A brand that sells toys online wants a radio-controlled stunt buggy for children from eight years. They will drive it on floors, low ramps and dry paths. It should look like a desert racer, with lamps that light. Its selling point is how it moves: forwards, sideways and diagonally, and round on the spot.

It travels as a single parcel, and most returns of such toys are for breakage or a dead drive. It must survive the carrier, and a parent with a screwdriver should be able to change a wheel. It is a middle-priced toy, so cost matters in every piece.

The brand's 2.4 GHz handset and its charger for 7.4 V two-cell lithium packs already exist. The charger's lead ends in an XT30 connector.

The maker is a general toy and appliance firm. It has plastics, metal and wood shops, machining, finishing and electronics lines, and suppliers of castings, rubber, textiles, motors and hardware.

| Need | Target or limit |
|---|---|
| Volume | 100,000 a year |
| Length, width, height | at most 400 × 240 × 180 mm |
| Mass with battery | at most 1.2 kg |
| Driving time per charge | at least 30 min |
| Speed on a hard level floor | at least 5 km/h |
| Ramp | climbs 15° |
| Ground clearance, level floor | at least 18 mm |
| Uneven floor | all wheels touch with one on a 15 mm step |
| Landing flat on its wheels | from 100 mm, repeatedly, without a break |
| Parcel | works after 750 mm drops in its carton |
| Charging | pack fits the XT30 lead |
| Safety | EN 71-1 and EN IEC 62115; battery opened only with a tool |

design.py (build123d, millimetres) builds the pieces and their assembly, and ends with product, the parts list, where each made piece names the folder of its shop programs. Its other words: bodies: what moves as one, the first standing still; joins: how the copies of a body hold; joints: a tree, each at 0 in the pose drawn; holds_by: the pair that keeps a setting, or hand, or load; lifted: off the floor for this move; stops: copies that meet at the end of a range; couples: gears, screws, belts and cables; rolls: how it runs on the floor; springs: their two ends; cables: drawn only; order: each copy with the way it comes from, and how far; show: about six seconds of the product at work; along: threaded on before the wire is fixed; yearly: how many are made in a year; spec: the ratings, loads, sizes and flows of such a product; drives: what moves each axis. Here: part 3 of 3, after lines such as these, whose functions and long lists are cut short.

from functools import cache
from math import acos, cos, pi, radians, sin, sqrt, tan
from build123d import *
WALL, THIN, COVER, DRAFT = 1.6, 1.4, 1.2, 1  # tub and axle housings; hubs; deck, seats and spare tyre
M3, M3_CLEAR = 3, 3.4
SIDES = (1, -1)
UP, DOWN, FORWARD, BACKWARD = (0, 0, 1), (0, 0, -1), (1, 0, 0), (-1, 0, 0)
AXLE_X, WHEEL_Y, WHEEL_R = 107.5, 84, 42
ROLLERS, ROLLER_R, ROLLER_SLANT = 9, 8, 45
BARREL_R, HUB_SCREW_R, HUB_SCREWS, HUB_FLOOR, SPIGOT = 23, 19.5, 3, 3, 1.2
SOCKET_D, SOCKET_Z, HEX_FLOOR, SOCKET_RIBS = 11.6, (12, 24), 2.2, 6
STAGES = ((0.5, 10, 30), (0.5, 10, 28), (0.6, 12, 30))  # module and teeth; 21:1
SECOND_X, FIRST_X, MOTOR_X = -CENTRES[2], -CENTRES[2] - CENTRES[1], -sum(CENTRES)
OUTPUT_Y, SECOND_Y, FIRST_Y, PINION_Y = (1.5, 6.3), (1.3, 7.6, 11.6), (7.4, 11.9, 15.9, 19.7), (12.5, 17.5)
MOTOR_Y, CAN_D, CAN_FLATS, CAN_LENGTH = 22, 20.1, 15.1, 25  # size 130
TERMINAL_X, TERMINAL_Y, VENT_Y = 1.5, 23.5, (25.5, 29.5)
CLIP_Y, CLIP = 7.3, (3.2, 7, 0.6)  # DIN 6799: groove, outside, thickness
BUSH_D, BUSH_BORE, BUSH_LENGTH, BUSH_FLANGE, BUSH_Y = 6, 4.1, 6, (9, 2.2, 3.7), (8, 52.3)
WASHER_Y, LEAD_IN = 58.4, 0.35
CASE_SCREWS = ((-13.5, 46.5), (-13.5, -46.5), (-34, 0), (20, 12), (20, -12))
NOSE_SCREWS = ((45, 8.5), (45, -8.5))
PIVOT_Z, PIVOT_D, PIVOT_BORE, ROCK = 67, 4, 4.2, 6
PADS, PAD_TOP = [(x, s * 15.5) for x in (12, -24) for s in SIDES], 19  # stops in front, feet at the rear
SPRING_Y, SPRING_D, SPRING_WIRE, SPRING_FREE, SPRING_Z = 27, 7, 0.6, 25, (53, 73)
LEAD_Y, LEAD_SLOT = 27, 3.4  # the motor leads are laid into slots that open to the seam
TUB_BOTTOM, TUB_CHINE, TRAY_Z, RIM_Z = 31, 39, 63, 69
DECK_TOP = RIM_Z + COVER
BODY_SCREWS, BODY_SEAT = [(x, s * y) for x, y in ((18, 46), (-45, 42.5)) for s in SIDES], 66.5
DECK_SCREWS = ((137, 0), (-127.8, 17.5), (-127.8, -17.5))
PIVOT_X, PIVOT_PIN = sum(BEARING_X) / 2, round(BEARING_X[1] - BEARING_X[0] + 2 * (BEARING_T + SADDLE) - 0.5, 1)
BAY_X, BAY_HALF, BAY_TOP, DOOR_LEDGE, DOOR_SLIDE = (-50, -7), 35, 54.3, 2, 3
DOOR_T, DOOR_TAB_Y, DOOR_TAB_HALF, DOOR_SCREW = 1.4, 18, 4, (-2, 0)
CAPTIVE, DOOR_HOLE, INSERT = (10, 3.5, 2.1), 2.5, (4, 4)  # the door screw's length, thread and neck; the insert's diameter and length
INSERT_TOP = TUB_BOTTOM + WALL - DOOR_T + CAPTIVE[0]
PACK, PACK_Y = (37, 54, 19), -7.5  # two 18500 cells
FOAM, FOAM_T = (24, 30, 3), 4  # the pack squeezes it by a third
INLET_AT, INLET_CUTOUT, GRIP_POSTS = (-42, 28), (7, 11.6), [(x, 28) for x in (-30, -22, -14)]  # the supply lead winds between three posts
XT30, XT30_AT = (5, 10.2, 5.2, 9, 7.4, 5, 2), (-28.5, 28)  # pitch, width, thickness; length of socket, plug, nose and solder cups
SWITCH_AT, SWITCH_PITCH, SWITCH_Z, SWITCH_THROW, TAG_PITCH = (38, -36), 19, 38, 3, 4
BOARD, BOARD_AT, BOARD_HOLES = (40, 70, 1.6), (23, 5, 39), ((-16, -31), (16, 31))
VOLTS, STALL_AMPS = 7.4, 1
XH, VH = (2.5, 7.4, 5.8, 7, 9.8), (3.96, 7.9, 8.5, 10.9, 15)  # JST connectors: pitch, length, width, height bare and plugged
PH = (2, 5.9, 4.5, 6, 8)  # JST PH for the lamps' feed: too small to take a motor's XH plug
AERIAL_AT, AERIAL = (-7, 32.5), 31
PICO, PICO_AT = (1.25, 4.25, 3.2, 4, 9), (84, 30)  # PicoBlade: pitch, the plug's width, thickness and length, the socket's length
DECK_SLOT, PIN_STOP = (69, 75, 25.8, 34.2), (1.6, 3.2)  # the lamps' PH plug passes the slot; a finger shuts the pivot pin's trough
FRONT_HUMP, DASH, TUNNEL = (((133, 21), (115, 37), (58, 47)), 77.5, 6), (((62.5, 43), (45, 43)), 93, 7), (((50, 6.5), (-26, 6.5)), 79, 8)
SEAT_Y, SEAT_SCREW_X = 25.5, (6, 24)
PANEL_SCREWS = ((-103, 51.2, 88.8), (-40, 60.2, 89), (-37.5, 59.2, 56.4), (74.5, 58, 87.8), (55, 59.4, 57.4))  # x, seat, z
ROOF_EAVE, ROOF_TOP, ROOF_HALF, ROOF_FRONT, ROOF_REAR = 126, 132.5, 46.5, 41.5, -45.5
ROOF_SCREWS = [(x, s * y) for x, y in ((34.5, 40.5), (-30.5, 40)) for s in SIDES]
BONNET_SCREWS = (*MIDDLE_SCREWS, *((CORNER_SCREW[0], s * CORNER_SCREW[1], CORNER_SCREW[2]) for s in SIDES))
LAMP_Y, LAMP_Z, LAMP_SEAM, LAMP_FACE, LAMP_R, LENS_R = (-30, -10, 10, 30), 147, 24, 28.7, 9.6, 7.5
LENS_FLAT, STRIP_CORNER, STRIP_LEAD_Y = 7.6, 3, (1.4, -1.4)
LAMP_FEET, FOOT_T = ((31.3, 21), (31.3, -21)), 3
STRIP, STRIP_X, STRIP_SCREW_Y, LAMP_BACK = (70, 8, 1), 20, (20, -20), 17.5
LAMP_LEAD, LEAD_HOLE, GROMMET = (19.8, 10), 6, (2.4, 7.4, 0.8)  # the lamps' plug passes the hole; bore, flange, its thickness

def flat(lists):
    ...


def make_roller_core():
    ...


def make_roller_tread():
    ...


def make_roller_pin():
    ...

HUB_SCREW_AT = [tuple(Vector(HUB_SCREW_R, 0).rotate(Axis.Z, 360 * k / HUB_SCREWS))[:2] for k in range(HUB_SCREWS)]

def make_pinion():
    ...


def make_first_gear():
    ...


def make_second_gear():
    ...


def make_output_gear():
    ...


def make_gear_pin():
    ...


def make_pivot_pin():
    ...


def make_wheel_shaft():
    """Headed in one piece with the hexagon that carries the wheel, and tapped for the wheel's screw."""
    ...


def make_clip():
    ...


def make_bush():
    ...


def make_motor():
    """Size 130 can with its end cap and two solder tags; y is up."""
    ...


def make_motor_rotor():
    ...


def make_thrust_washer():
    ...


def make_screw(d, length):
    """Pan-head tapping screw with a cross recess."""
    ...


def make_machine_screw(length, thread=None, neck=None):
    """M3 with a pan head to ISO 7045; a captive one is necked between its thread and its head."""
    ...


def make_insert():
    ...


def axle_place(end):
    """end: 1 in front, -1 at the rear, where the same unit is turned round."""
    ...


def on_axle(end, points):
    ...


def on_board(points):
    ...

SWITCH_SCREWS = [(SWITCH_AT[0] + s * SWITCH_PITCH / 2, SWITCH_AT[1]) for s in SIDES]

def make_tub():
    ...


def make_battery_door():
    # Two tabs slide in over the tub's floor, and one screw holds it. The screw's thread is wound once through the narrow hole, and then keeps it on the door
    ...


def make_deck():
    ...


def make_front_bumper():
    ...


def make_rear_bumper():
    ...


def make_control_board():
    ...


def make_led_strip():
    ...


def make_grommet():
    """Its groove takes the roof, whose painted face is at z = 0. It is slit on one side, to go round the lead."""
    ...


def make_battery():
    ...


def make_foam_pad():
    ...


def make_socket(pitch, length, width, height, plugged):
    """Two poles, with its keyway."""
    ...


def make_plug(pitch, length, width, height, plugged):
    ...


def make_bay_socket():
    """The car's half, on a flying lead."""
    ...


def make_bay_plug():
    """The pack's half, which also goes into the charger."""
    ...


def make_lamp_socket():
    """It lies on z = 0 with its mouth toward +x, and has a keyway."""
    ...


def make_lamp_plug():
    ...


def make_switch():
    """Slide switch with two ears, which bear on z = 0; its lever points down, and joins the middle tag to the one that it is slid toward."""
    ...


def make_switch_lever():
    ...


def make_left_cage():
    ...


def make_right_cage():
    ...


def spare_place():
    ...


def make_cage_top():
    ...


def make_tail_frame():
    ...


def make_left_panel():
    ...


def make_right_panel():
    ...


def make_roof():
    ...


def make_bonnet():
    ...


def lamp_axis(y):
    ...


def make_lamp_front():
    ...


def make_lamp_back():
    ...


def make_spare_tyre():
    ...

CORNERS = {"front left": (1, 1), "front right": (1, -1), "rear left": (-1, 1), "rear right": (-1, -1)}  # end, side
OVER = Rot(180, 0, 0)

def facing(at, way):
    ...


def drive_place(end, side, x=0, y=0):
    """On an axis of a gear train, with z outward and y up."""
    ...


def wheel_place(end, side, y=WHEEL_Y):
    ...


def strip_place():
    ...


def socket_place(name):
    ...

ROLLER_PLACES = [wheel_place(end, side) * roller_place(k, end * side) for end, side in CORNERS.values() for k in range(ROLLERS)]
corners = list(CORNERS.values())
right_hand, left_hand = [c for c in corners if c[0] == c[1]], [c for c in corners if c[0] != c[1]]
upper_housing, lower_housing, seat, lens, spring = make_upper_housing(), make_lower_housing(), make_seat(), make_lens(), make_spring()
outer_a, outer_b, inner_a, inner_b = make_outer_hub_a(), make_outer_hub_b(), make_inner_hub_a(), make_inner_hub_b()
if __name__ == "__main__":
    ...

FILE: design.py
    core, tread, roller_pin, gear_pin = make_roller_core(), make_roller_tread(), make_roller_pin(), make_gear_pin()
    motor, rotor, pinion, first_gear, second_gear, output_gear = make_motor(), make_motor_rotor(), make_pinion(), make_first_gear(), make_second_gear(), make_output_gear()
    shaft, bush, washer, clip, wheel_screw = make_wheel_shaft(), make_bush(), make_thrust_washer(), make_clip(), make_machine_screw(8)
    socket, plug = make_socket(*XH), make_plug(*XH)
    case_screw, nose_screw = make_screw(2.6, 8), make_screw(2.6, 10)
    panel_screw, small_screw, lamp_screw, body_screw = make_screw(2.2, 5), make_screw(2.2, 6.5), make_screw(2.2, 8), make_screw(2.2, 9.5)
    home = Location((0, 0, 0))
    assembly = Compound(children=[
        home * make_tub(),  # Tub-1
        home * make_deck(),  # Deck-1
        home * make_battery_door(),  # Battery door-1
        *[Pos(0, s * SEAT_Y, DECK_TOP) * seat for s in SIDES],  # Seat
        home * make_left_cage(),  # Left cage-1
        home * make_right_cage(),  # Right cage-1
        home * make_cage_top(),  # Cage top-1
        home * make_tail_frame(),  # Tail frame-1
        home * make_left_panel(),  # Left panel-1
        home * make_right_panel(),  # Right panel-1
        home * make_roof(),  # Roof-1
        home * make_bonnet(),  # Bonnet-1
        home * make_lamp_front(),  # Lamp front-1
        home * make_lamp_back(),  # Lamp back-1
        *[lamp_axis(y).location * lens for y in LAMP_Y],  # Lens
        strip_place() * make_led_strip(),  # LED strip-1
        Pos(*LAMP_LEAD, ROOF_TOP) * make_grommet(),  # Grommet-1
        spare_place() * make_spare_tyre(),  # Spare tyre-1
        home * make_front_bumper(),  # Front bumper-1
        home * make_rear_bumper(),  # Rear bumper-1
        *[axle_place(end) * upper_housing for end in SIDES],  # Upper housing
        *[axle_place(end) * OVER * lower_housing for end in SIDES],  # Lower housing
        facing((PIVOT_X, 0, PIVOT_Z), FORWARD) * make_pivot_pin(),  # Pivot pin-1
        *[Pos(AXLE_X, s * SPRING_Y, SPRING_Z[0]) * spring for s in SIDES],  # Spring
        *[drive_place(*c, MOTOR_X, MOTOR_Y) * motor for c in corners],  # Motor
        *[drive_place(*c, MOTOR_X, MOTOR_Y) * rotor for c in corners],  # Motor rotor
        *[drive_place(*c, MOTOR_X) * pinion for c in corners],  # Pinion
        *[drive_place(*c, FIRST_X) * first_gear for c in corners],  # First gear
        *[drive_place(*c, SECOND_X) * second_gear for c in corners],  # Second gear
        *[drive_place(*c) * output_gear for c in corners],  # Output gear
        *[drive_place(end, 1, x) * gear_pin for end in SIDES for x in (FIRST_X, SECOND_X)],  # Gear pin
        *[wheel_place(*c, 0) * shaft for c in corners],  # Wheel shaft
        *[drive_place(*c, 0, y) * bush for c in corners for y in BUSH_Y],  # Bush
        *[drive_place(*c, 0, WASHER_Y) * washer for c in corners],  # Thrust washer
        *[drive_place(*c, 0, CLIP_Y) * clip for c in corners],  # Shaft clip
        *[wheel_place(*c) * outer_a for c in right_hand],  # Outer hub A
        *[wheel_place(*c) * outer_b for c in left_hand],  # Outer hub B
        *[wheel_place(*c) * OVER * inner_a for c in right_hand],  # Inner hub A
        *[wheel_place(*c) * OVER * inner_b for c in left_hand],  # Inner hub B
        *[place * core for place in ROLLER_PLACES],  # Roller core
        *[place * tread for place in ROLLER_PLACES],  # Roller tread
        *[place * roller_pin for place in ROLLER_PLACES],  # Roller pin
        Pos(BOARD_AT) * make_control_board(),  # Control board-1
        *[socket_place(name) * socket for name in CORNERS],  # Socket
        *[socket_place(name) * plug for name in CORNERS],  # Plug
        socket_place("lamps") * make_socket(*PH),  # Lamp feed socket-1
        socket_place("lamps") * make_plug(*PH),  # Lamp feed plug-1
        socket_place("supply") * make_socket(*VH),  # Supply socket-1
        socket_place("supply") * make_plug(*VH),  # Supply plug-1
        Pos(*XT30_AT, TUB_BOTTOM + WALL) * make_bay_socket(),  # Bay socket-1
        Pos(*XT30_AT, TUB_BOTTOM + WALL) * make_bay_plug(),  # Bay plug-1
        Pos(*PICO_AT, FRONT_HUMP[1]) * make_lamp_socket(),  # Lamp socket-1
        Pos(*PICO_AT, FRONT_HUMP[1]) * make_lamp_plug(),  # Lamp plug-1
        Pos(*SWITCH_AT, SWITCH_Z) * make_switch(),  # Switch-1
        Pos(SWITCH_AT[0] - SWITCH_THROW / 2, SWITCH_AT[1], SWITCH_Z) * make_switch_lever(),  # Switch lever-1
        Pos(sum(BAY_X) / 2, PACK_Y, TUB_BOTTOM + WALL + PACK[2] / 2) * make_battery(),  # Battery-1
        Pos(sum(BAY_X) / 2, PACK_Y, BAY_TOP - FOAM_T) * make_foam_pad(),  # Foam pad-1
        *[wheel_place(*c) * OVER * Pos(*at, HUB_FLOOR) * case_screw for c in corners for at in HUB_SCREW_AT],  # Hub screw
        *[wheel_place(*c) * Pos(0, 0, HEX_FLOOR - SOCKET_Z[0]) * wheel_screw for c in corners],  # Wheel screw
        *[axle_place(end) * OVER * Pos(*at, WALL) * case_screw for end in SIDES for at in CASE_SCREWS],  # Case screw
        *[axle_place(end) * OVER * Pos(*at, WALL) * nose_screw for end in SIDES for at in NOSE_SCREWS],  # Nose screw
        *[Pos(*at, TRAY_Z + WALL) * nose_screw for at in on_axle(-1, PADS)],  # Axle screw
        spare_place() * Pos(0, 0, -2.4) * OVER * case_screw,  # Spare screw-1
        *[Pos(*at, BOARD_AT[2] + BOARD[2]) * small_screw for at in on_board(BOARD_HOLES)],  # Board screw
        *[Pos(*at, SWITCH_Z + 0.5) * panel_screw for at in SWITCH_SCREWS],  # Switch screw
        Pos(*DOOR_SCREW, TUB_BOTTOM + WALL - DOOR_T) * OVER * make_machine_screw(*CAPTIVE),  # Door screw-1
        Pos(*DOOR_SCREW, INSERT_TOP) * make_insert(),  # Door insert-1
        *[Pos(*at, DECK_TOP) * small_screw for at in DECK_SCREWS],  # Deck screw
        *[Pos(x, s * SEAT_Y, RIM_Z) * OVER * small_screw for s in SIDES for x in SEAT_SCREW_X],  # Seat screw
        *[Pos(*at, BODY_SEAT) * OVER * body_screw for at in BODY_SCREWS],  # Body screw
        *[facing((x, s * y, z), (0, s, 0)) * panel_screw for s in SIDES for x, y, z in PANEL_SCREWS],  # Panel screw
        *[Pos(*at, ROOF_TOP - 0.5) * panel_screw for at in ROOF_SCREWS],  # Roof screw
        *[Pos(at) * panel_screw for at in BONNET_SCREWS],  # Bonnet screw
        *[Pos(*at, ROOF_TOP + FOOT_T) * lamp_screw for at in LAMP_FEET],  # Foot screw
        *[facing((LAMP_BACK, y, LAMP_Z), BACKWARD) * lamp_screw for y in STRIP_SCREW_Y],  # Lamp screw
    ])


# ---- The product
def named(piece, count, first=1):
    return [f"{piece}-{k}" for k in range(first, first + count)]


def share(piece, count, k):
    """The copies of a piece that belong to unit k (from 1), if each unit has so many."""
    return named(piece, count, (k - 1) * count + 1)


def hub(which, k):
    return f"{which} hub {('A-1', 'B-1', 'B-2', 'A-2')[k - 1]}"


def put(copies, way=None, travel=30):
    copies = [copies] if isinstance(copies, str) else copies
    return {"put": copies, "from": list(way), "travel": travel} if way else {"put": copies}


def made(piece, material, finish="black plastic", **more):
    return {piece: {"folder": piece.lower().replace(" ", "_"), "material": material, "finish": finish, **more}}


def lead(d, colour, *points):
    return {"d": d, "finish": f"{colour} plastic", "through": [[body, list(at), list(way)] for body, at, way in points]}


def pole(name, sign):
    """Where a wire leaves a plug."""
    pitch, *_, plugged = {"lamps": PH, "supply": VH}.get(name, XH)
    return tuple((socket_place(name) * Pos(sign * pitch / 2, 0, plugged)).position)


def motor_lead(name, sign):
    end, side = CORNERS[name]
    unit, x, z = "front axle" if end > 0 else "frame", end * (AXLE_X + MOTOR_X) + sign * TERMINAL_X, WHEEL_R + CAN_FLATS / 2 + 1.3
    inward, back = (0, -side, 0), (-end, 0, 0)
    y = side * LEAD_Y + sign * 1.2
    way = [(unit, (x, side * (MOTOR_Y + TERMINAL_Y), z), inward), (unit, (x, side * (LEAD_Y + 4.2), z), inward), (unit, (x, side * LEAD_Y, z + 4.2), UP),
           ("frame", (x, side * LEAD_Y, TRAY_Z + 3), UP), ("frame", (x - end * 6, y, 72), back)]
    px, py, pz = pole(name, sign)
    if end > 0:
        way += [("frame", (50, y * 0.85, 66), (-1, -side * 0.5, -0.3)), ("frame", (px, py + side * 7, 61), (-0.2, -side, -0.3))]
    else:
        way += [("frame", (-58, y, 71), (1, 0, -0.2)), ("frame", (-22, y * 0.6, 64), (1, -side * 0.2, 0)), ("frame", (px - 9, py, 61), (1, -side * 0.3, 0))]
    return lead(1.2, "red" if sign > 0 else "black", *way, ("frame", (px, py, pz), DOWN))


def on_frame(d, colour, *way):
    return lead(d, colour, *(("frame", *p) for p in way))

def lamp_leads(sign):
    # The body's pair comes with the light bar, and its loop under the bonnet lets the body be lifted to reach its plug
    # It is knotted above the grommet against a pull, and the knot isn't drawn
    x, y, apart = LAMP_LEAD[0], LAMP_LEAD[1] + sign * 0.5, sign * 0.5
    px, py, pz, half = PICO_AT[0], PICO_AT[1] + sign * PICO[0] / 2, FRONT_HUMP[1] + 0.6 + PICO[2] / 2, PICO[4] / 2
    body = [((STRIP_X - 0.4, STRIP_LEAD_Y[sign < 0], LAMP_Z), (0, 1, -sign * 0.4)), ((STRIP_X - 0.6, 5.5, LAMP_Z - sign * 0.7), (0, 1, 0)), ((x, y, LAMP_Z - 5), DOWN), ((x, y, ROOF_TOP - 1.6), DOWN),
            ((x + sign * 0.6, y + 6, 126.5), (0, 1, -0.1)), ((26, 32 + apart, 123.6), (0.8, 0.6, 0)), ((39, 38.6 + apart, 121.5), (0.7, 0.3, -0.65)), ((56, 47 + apart, 101.5), (0.6, 0.28, -0.75)),
            ((60, 48 + apart, 92), (0.3, 0, -1)), ((70, 43 + apart, 88), (1, -0.8, 0.2)), ((84, 20 + apart, 94), (0.7, -1, 0)), ((106, 13 - apart, 93), (1, 0.2, -0.2)), ((111, 22, 86 + apart), (0, 1, -0.6)),
            ((px + 16, py, pz), BACKWARD), ((px + half + 1, py, pz), BACKWARD)]
    slot = sum(DECK_SLOT[:2]) / 2
    chassis = [((px - half, py, pz), BACKWARD), ((slot, py, FRONT_HUMP[1] - 1), DOWN), ((slot - 5, py + 3, 73), (-1, 0.5, -0.2)), ((50, 38 + apart, 66), (-1, 0, -0.4)),
               ((28, 42, 59 + apart), BACKWARD), ((22, 36, 58 + apart), (0, -1, 0)), ((31, 28, 58 + apart), (1, -0.6, 0)), (pole("lamps", sign), DOWN)]
    return [on_frame(0.8, "black", *body), on_frame(0.8, "black", *chassis)]


def supply_leads():
    """The car's pair is folded in the bay, so that the socket comes out to be unplugged; above the bay it winds between three posts."""
    (x, y), (pitch, _, thickness, socket, plug, _, cups), tag = XT30_AT, XT30, SWITCH_Z + 10
    z, leads = TUB_BOTTOM + WALL + thickness / 2, [on_frame(1.5, "red", ((SWITCH_AT[0] + TAG_PITCH, SWITCH_AT[1], tag), UP), ((31, -38, 63), (-1, 0.5, 0.1)), (pole("supply", 1), DOWN))]
    for s, colour, end in ((1, "red", (*SWITCH_AT, tag)), (-1, "black", pole("supply", -1))):
        side, high = y + s * pitch / 2, BAY_TOP + 4 + s
        leads.append(on_frame(1.5, colour, ((x + 7 + s * 2, PACK_Y + PACK[1] / 2, z + 8), (0, 1, 0)), ((x + 12, side, z + 8), (1, 0, 0)), ((x + 17, side, z + 4), DOWN), ((x + plug + cups, side, z), BACKWARD)))
        fold = [((x - socket - cups, side, z), BACKWARD), ((x - 17, side, z + 4.5), UP), ((x - 11, side, z + 9), FORWARD), ((x - 2, side, z + 9), FORWARD), ((x + 2.5, side, z + 13.5), UP),
                ((x - 2, side, z + 18), BACKWARD), ((INLET_AT[0] + 5, side, z + 17), BACKWARD), ((INLET_AT[0] - 1, side, BAY_TOP + 1), UP)]
        grip = [((gx, gy + 2.2 * (-1) ** k, high), FORWARD) for k, (gx, gy) in enumerate(GRIP_POSTS)]
        leads.append(on_frame(1.5, colour, *fold, *grip, ((2, 18 + s, 64), (0.5, -1, 0.1)), ((end[0] - 6, end[1] + 9, 65), (0.7, -1, -0.1)), (end, DOWN)))
    return leads


def aerial():
    """A quarter wave, whose end is free."""
    (x, y), z = on_board([AERIAL_AT])[0], BOARD_AT[2] + BOARD[2]
    return on_frame(0.8, "white", ((x, y, z), UP), ((x, y, z + 19), UP), ((x - 5, y, z + 24), BACKWARD), ((x - AERIAL + 22, y, z + 24), BACKWARD))


def corner_bodies(k, name):
    rollers = {f"{name} roller {n + 1}": pair for n, pair in enumerate(zip(share("Roller core", ROLLERS, k), share("Roller tread", ROLLERS, k)))}
    wheel = [hub("Outer", k), hub("Inner", k), *share("Roller pin", ROLLERS, k), *share("Hub screw", HUB_SCREWS, k),
             *(f"{piece}-{k}" for piece in ("Wheel screw", "Shaft clip", "Wheel shaft", "Output gear", "Thrust washer"))]
    return {f"{name} wheel": wheel, f"{name} second gear": [f"Second gear-{k}"], f"{name} first gear": [f"First gear-{k}"], f"{name} rotor": [f"Motor rotor-{k}", f"Pinion-{k}"], **rollers}


def corner_joints(k, name):
    end, side = CORNERS[name]
    hinge = lambda body, on, at, axis: {"name": body, "type": "hinge", "on": on, "moves": body, "at": list(at), "axis": list(axis)}
    train = (("wheel", 0, WHEEL_Y), ("second gear", SECOND_X, SECOND_Y[1]), ("first gear", FIRST_X, FIRST_Y[1]), ("rotor", MOTOR_X, MOTOR_Y))
    joints = [hinge(f"{name} {part}", "front axle" if end > 0 else "frame", drive_place(end, side, x, y).position, (0, 1, 0)) for part, x, y in train]
    places = ROLLER_PLACES[(k - 1) * ROLLERS:k * ROLLERS]
    return joints + [hinge(f"{name} roller {n + 1}", f"{name} wheel", place.position, Plane(place).z_dir) for n, place in enumerate(places)]


def corner_couples(k, name):
    parts, gears = ("rotor", "first gear", "second gear", "wheel"), ("Pinion", "First gear", "Second gear", "Output gear")
    return [{"follows": f"{name} {parts[n]}", "drive": f"{name} {parts[n + 1]}", "ratio": -large / small, "between": [f"{gears[n]}-{k}", f"{gears[n + 1]}-{k}"]}
            for n, (_, small, large) in reversed(list(enumerate(STAGES)))]


def drive_steps(k, side):
    inward = (0, -side, 0)
    inner, outer = share("Bush", 2, k)
    return [{"group": f"shaft {k}", "steps": [put(f"Wheel shaft-{k}"), put(f"Thrust washer-{k}", inward, 62), put(outer, inward, 62), put(inner, inward, 15),
                                              put(f"Output gear-{k}", inward, 10), put(f"Shaft clip-{k}", (side, 0, 0), 8)]},
            {"group": f"motor {k}", "steps": [put([f"Motor-{k}", f"Motor rotor-{k}"]), put(f"Pinion-{k}", inward, 10)]}]


def axle_steps(n, bumper):
    left, right = 2 * n - 1, 2 * n
    sets = [{"group": f"{gear} set {n}", "steps": [put(pin), put(f"{gear}-{left}", (0, 1, 0), 25), put(f"{gear}-{right}", (0, -1, 0), 25)]}
            for gear, pin in zip(("First gear", "Second gear"), share("Gear pin", 2, n))]
    # Each unit is laid into its own seats, and the free gears roll into mesh. The lower half lies in a nest that is open under its screws
    units = ([f"@shaft {left}", f"@shaft {right}"], f"@First gear set {n}", f"@Second gear set {n}", [f"@motor {left}", f"@motor {right}"])
    train = [put(unit, UP) for unit in units]
    steps = [put(f"Lower housing-{n}"), *train, put(f"Upper housing-{n}", UP, 40), put(share("Case screw", len(CASE_SCREWS), n), DOWN),
             put(bumper, FORWARD if n == 1 else BACKWARD), put(share("Nose screw", len(NOSE_SCREWS), n), DOWN)]
    return [*drive_steps(left, 1), *drive_steps(right, -1), *sets, {"group": f"axle {n}", "steps": steps}]


def wheel_steps(k, side):
    numbers = range((k - 1) * ROLLERS + 1, k * ROLLERS + 1)
    along = {n: tuple(Plane(ROLLER_PLACES[n - 1]).z_dir) for n in numbers}
    # The tread is not slid on: it is injected round its core, in a second mould
    rollers = [{"group": f"roller {n}", "steps": [put(f"Roller core-{n}"), put(f"Roller tread-{n}", along[n], 45)]} for n in numbers]
    steps = [put(hub("Inner", k)), *(put(f"Roller pin-{n}", along[n], 20) for n in numbers), *(put(f"@roller {n}", along[n], 50) for n in numbers),
             put(hub("Outer", k), (0, side, 0), 40), put(share("Hub screw", HUB_SCREWS, k), (0, -side, 0))]
    return [*rollers, {"group": f"wheel {k}", "steps": steps}, put(f"@wheel {k}", (0, side, 0)), put(f"Wheel screw-{k}", (0, side, 0), 45)]


SPARE_AXIS = Plane(spare_place()).z_dir
ON_BOARD = [*named("Socket", len(CORNERS)), "Lamp feed socket-1", "Supply socket-1"]
UNITS = list(enumerate(CORNERS, 1))
PAINT = "#6f42c8 paint"
MOTOR_NAME = "size 130 brushed motor 7.4 V 14000 rpm, 1 A and 4.3 mN m stalled, with knurled shaft, and a PTC and 100 nF in its end cap"
SCREWS = {"2.6x8": ("Hub", "Case", "Spare"), "2.6x10": ("Nose", "Axle"), "2.2x5": ("Panel", "Roof", "Bonnet", "Switch"),
          "2.2x6.5": ("Board", "Deck", "Seat"), "2.2x8": ("Foot", "Lamp"), "2.2x9.5": ("Body",)}
PIECES = {}
for piece in ("Tub", "Deck", "Battery door", "Seat", "Left cage", "Right cage", "Cage top", "Tail frame", "Lamp front", "Lamp back",
              "Upper housing", "Lower housing", "Outer hub A", "Outer hub B", "Inner hub A", "Inner hub B"):
    PIECES |= made(piece, "ABS")
for piece in ("Left panel", "Right panel", "Roof", "Bonnet"):
    PIECES |= made(piece, "aluminium 3003-H14", PAINT)
for piece, material in (("Front bumper", "PA6"), ("Rear bumper", "PP"), ("Spare tyre", "PP")):
    PIECES |= made(piece, material)
for piece, material in (("Pinion", "acetal (POM)"), ("First gear", "PA6"), ("Second gear", "acetal (POM)"), ("Output gear", "PA6"), ("Bush", "acetal (POM)"), ("Roller core", "PP")):
    PIECES |= made(piece, material, "white plastic")
for piece, material in (("Roller pin", "cold-heading steel C10C"), ("Gear pin", "cold-heading steel C10C"), ("Pivot pin", "steel C45"), ("Wheel shaft", "bolt steel 23MnB4")):
    PIECES |= made(piece, material, "nickel steel")
PIECES |= made("Roller tread", "TPE", "black rubber") | made("Lens", "PS", "clear") | made("Spring", "stainless steel 304", "stainless steel")
PIECES |= made("Control board", "FR4", "green plastic") | made("LED strip", "FR4", "white plastic") | made("Foam pad", "foam", "black rubber")
PIECES |= {f"{use} screw": {"bought": f"TAPPING {size}"} for size, uses in SCREWS.items() for use in uses}
PIECES |= {
    "Thrust washer": {"bought": "ISO7089 M4"},
    "Shaft clip": {"bought": "DIN6799 3.2"},
    "Wheel screw": {"bought": "ISO7045 M3x8"},  # with a locking patch on its thread
    "Door insert": {"bought": "INSERT M3x4"},
    "Door screw": {"bought": "captive pan-head screw M3 x 10", "material": "steel", "finish": "zinc steel", "grams": 0.7,
                   "threads": [{"male": True, "d": M3, "pitch": 0.5, "from": [0, 0, CAPTIVE[1] - CAPTIVE[0]], "to": [0, 0, -CAPTIVE[0]]}]},
    "Grommet": {"bought": "split rubber grommet for a 6 mm hole", "material": "rubber", "finish": "black rubber", "grams": 0.1},
    "Motor": {"bought": MOTOR_NAME, "material": "steel", "finish": "zinc steel", "grams": 13},
    "Motor rotor": {"bought": MOTOR_NAME, "material": "steel", "finish": "steel", "grams": 5},
    "Battery": {"bought": "lithium-ion battery of two 18500 cells, 7.4 V 1200 mAh, with protection board, thermistor and PTC fuse", "finish": "blue plastic", "grams": 66},
    "Switch": {"bought": "slide switch SPDT 5 A 12 V with detent", "material": "steel", "finish": "zinc steel", "grams": 1.6},
    "Switch lever": {"bought": "slide switch SPDT 5 A 12 V with detent", "material": "PA6", "finish": "black plastic", "grams": 0.3},
    "Socket": {"bought": "JST XH connector, 2 poles, 3 A", "material": "PA6", "finish": "white plastic", "grams": 0.3},
    "Plug": {"bought": "JST XH connector, 2 poles, 3 A", "material": "PA6", "finish": "white plastic", "grams": 0.3},
    "Lamp feed socket": {"bought": "JST PH connector, 2 poles, 2 A", "material": "PA6", "finish": "white plastic", "grams": 0.15},
    "Lamp feed plug": {"bought": "JST PH connector, 2 poles, 2 A", "material": "PA6", "finish": "white plastic", "grams": 0.15},
    "Supply socket": {"bought": "JST VH connector, 2 poles, 10 A", "material": "PA6", "finish": "white plastic", "grams": 0.7},
    "Supply plug": {"bought": "JST VH connector, 2 poles, 10 A", "material": "PA6", "finish": "white plastic", "grams": 0.7},
    "Lamp socket": {"bought": "PicoBlade wire-to-wire connector, 2 poles, 1 A", "material": "PA6", "finish": "black plastic", "grams": 0.2},
    "Lamp plug": {"bought": "PicoBlade wire-to-wire connector, 2 poles, 1 A", "material": "PA6", "finish": "black plastic", "grams": 0.1},
    "Bay socket": {"bought": "XT30 battery connector, 2 poles, 15 A, 1000 matings", "material": "PA6", "finish": "yellow plastic", "grams": 0.9},
    "Bay plug": {"bought": "XT30 battery connector, 2 poles, 15 A, 1000 matings", "material": "PA6", "finish": "yellow plastic", "grams": 1}}

product = {
    "name": "RC mecanum stunt buggy",
    "yearly": 100000,
    "pieces": PIECES,
    "bodies": {
        "frame": ["Tub-1"],
        "front axle": ["Upper housing-1", "Lower housing-1", "Front bumper-1", *named("Motor", 2), *named("Gear pin", 2), *named("Bush", 4),
                       *named("Case screw", len(CASE_SCREWS)), *named("Nose screw", len(NOSE_SCREWS))],
        "switch lever": ["Switch lever-1"],
        **{body: list(copies) for unit in UNITS for body, copies in corner_bodies(*unit).items()}},
    "joins": [*([f"Roller tread-{n}", f"Roller core-{n}", "overmould"] for n in range(1, len(ROLLER_PLACES) + 1)),
              *([f"{a}-{k}", f"{b}-{k}", "press"] for k, _ in UNITS for a, b in (("Pinion", "Motor rotor"), ("Output gear", "Wheel shaft"))),
              *([pin, hub("Inner", k), "press"] for k, _ in UNITS for pin in share("Roller pin", ROLLERS, k)),
              *([f"Shaft clip-{k}", f"Wheel shaft-{k}", "snap"] for k, _ in UNITS),
              *([frame, side, "glue"] for frame in ("Cage top-1", "Tail frame-1") for side in ("Left cage-1", "Right cage-1")),
              *([socket, "Control board-1", "solder"] for socket in ON_BOARD),
              ["Door insert-1", "Tub-1", "press"], ["Bay socket-1", "Battery door-1", "rests"], ["Lamp socket-1", "Deck-1", "glue"], ["Foam pad-1", "Tub-1", "glue"]],
    "joints": [{"name": "front axle rock", "type": "hinge", "on": "frame", "moves": "front axle", "at": [AXLE_X, 0, PIVOT_Z], "axis": [1, 0, 0], "range": [-ROCK, ROCK], "lifted": True},
               {"name": "power switch", "type": "slide", "on": "frame", "moves": "switch lever", "at": [*SWITCH_AT, SWITCH_Z], "axis": [1, 0, 0], "range": [0, SWITCH_THROW],
                "holds_by": ["Switch lever-1", "Switch-1"]},
               *flat(corner_joints(*unit) for unit in UNITS)],
    "stops": [*({"joint": "front axle rock", "at": s * ROCK, "between": ["Upper housing-1", "Tub-1"]} for s in SIDES),
              *({"joint": "power switch", "at": at, "between": ["Switch lever-1", "Switch-1"]} for at in (0, SWITCH_THROW))],
    "couples": flat(corner_couples(*unit) for unit in UNITS),
    "springs": [{"copy": f"Spring-{n}", "from": ["front axle", [AXLE_X, s * SPRING_Y, SPRING_Z[0]]], "to": ["frame", [AXLE_X, s * SPRING_Y, SPRING_Z[1]]]} for n, s in enumerate(SIDES, 1)],
    # 4.3 mN m stalled and 14000 rpm free, through 21:1 at 73 %: 0.065 N m stalled and 667 rpm free, which is 10.5 km/h
    "drives": [{"joint": f"{name} wheel", "by": [f"Motor-{k}", f"Motor rotor-{k}"], "rated": 0.025, "peak": 0.065, "speed": 4000, "brake": False} for k, name in UNITS],
    # It also drives sideways and spins on the spot, when its wheels turn against each other
    "rolls": {"along": [1, 0, 0], "wheels": [[f"{name} wheel", *share("Roller tread", ROLLERS, k)] for k, name in UNITS]},
    # Rails: 7.4 V from the protected pack, through the bay's plug and the slide switch to the board's supply socket: 1.7 A driving, 4 A with all motors stalled.
    #        3.3 V, 30 mA from the board's regulator, for the controller and the radio. The pack is charged outside the car, through its own plug.
    # Motors: for each a bridge of two AO3401A and two AO3400A (4 A) on the board, switched by diagonals; a pair of 24 AWG from its socket carries 1 A at most.
    # Lamps: four white LEDs in two strings, 30 mA from 7.4 V through a transistor; a pair of 30 AWG from the board's PH socket to a plug on the deck, and on up the left windscreen pillar.
    # Stop: the slide switch, on when forward, cuts the plus lead to all drives; the controller stops the motors when the signal is lost. No brakes, encoders or sensors.
    "cables": [*(motor_lead(name, s) for name in CORNERS for s in SIDES), *supply_leads(), *flat(lamp_leads(s) for s in SIDES), aerial()],
    "order": [
        put("Tub-1"), put("Door insert-1", UP, 40),
        *axle_steps(2, "Rear bumper-1"), put("@axle 2", DOWN, 50), put(named("Axle screw", len(PADS)), UP),
        *axle_steps(1, "Front bumper-1"), put(named("Spring", 2), DOWN), put("@axle 1", DOWN, 50),
        {"put": ["Pivot pin-1"], "path": [[-PIVOT_PIN - 1, 0, 0], [0, 0, 20]]},
        put(["Switch-1", "Switch lever-1"], UP, 50), put(named("Switch screw", 2), UP, 50),
        {"group": "board", "steps": [put("Control board-1"), put(ON_BOARD, UP, 10)]}, put("@board", UP, 50), put(named("Board screw", 2), UP, 50),
        put([*named("Plug", len(CORNERS)), "Lamp feed plug-1", "Supply plug-1"], UP, 40),
        {"group": "cabin", "steps": [put("Deck-1"), put(named("Seat", 2), UP, 60), put(named("Seat screw", 4), DOWN), put("Lamp socket-1", UP, 10)]},
        put("@cabin", UP), put(named("Deck screw", len(DECK_SCREWS)), UP),
        {"group": "light bar", "steps": [put("Lamp front-1"), put(named("Lens", 4), BACKWARD, 10), put("LED strip-1", BACKWARD, 10), put("Lamp back-1", BACKWARD, 20), put(named("Lamp screw", 2), BACKWARD, 20)]},
        {"group": "body", "steps": [
            put("Left cage-1"), put(["Cage top-1", "Tail frame-1"], (0, -1, 0)), put("Right cage-1", (0, -1, 0)),
            put("Left panel-1", (0, 1, 0)), put(named("Panel screw", 5), (0, 1, 0)), put("Right panel-1", (0, -1, 0)), put(named("Panel screw", 5, 6), (0, -1, 0)),
            put("Bonnet-1", UP, 45), put(named("Bonnet screw", len(BONNET_SCREWS)), UP), put("Roof-1", UP), put(named("Roof screw", 4), UP), put("Grommet-1", UP, 5),
            put("@light bar", UP), put(named("Foot screw", 2), UP), put("Spare tyre-1", tuple(SPARE_AXIS), 40), put("Spare screw-1", tuple(-SPARE_AXIS))]},
        put("Lamp plug-1", FORWARD, 10), put("@body", UP, 90), put(named("Body screw", 4), DOWN, 50),
        *flat(wheel_steps(k, CORNERS[name][1]) for k, name in UNITS),
        put("Foam pad-1", DOWN), put("Battery-1", DOWN),
        {"group": "battery plug", "steps": [put("Bay socket-1"), put("Bay plug-1", FORWARD, 10)]}, put("@battery plug", DOWN),
        {"put": ["Battery door-1"], "path": [[DOOR_SLIDE - 0.3, 0, 0], [0, 0, -15]]}, put("Door screw-1", DOWN, 15)],
    "show": [{"move": {"power switch": SWITCH_THROW}, "seconds": 0.4}, {"light": True, "seconds": 0.6},
             {"move": {"roll": 450}, "seconds": 2}, {"move": {"roll": 0}, "seconds": 2},
             *({"move": {"front axle rock": angle}, "seconds": 0.5} for angle in (ROCK, -ROCK, 0))],
    "spec": {"grams": 1100,
             "volts": VOLTS, "watts": 13, "run_hours": 0.5}}
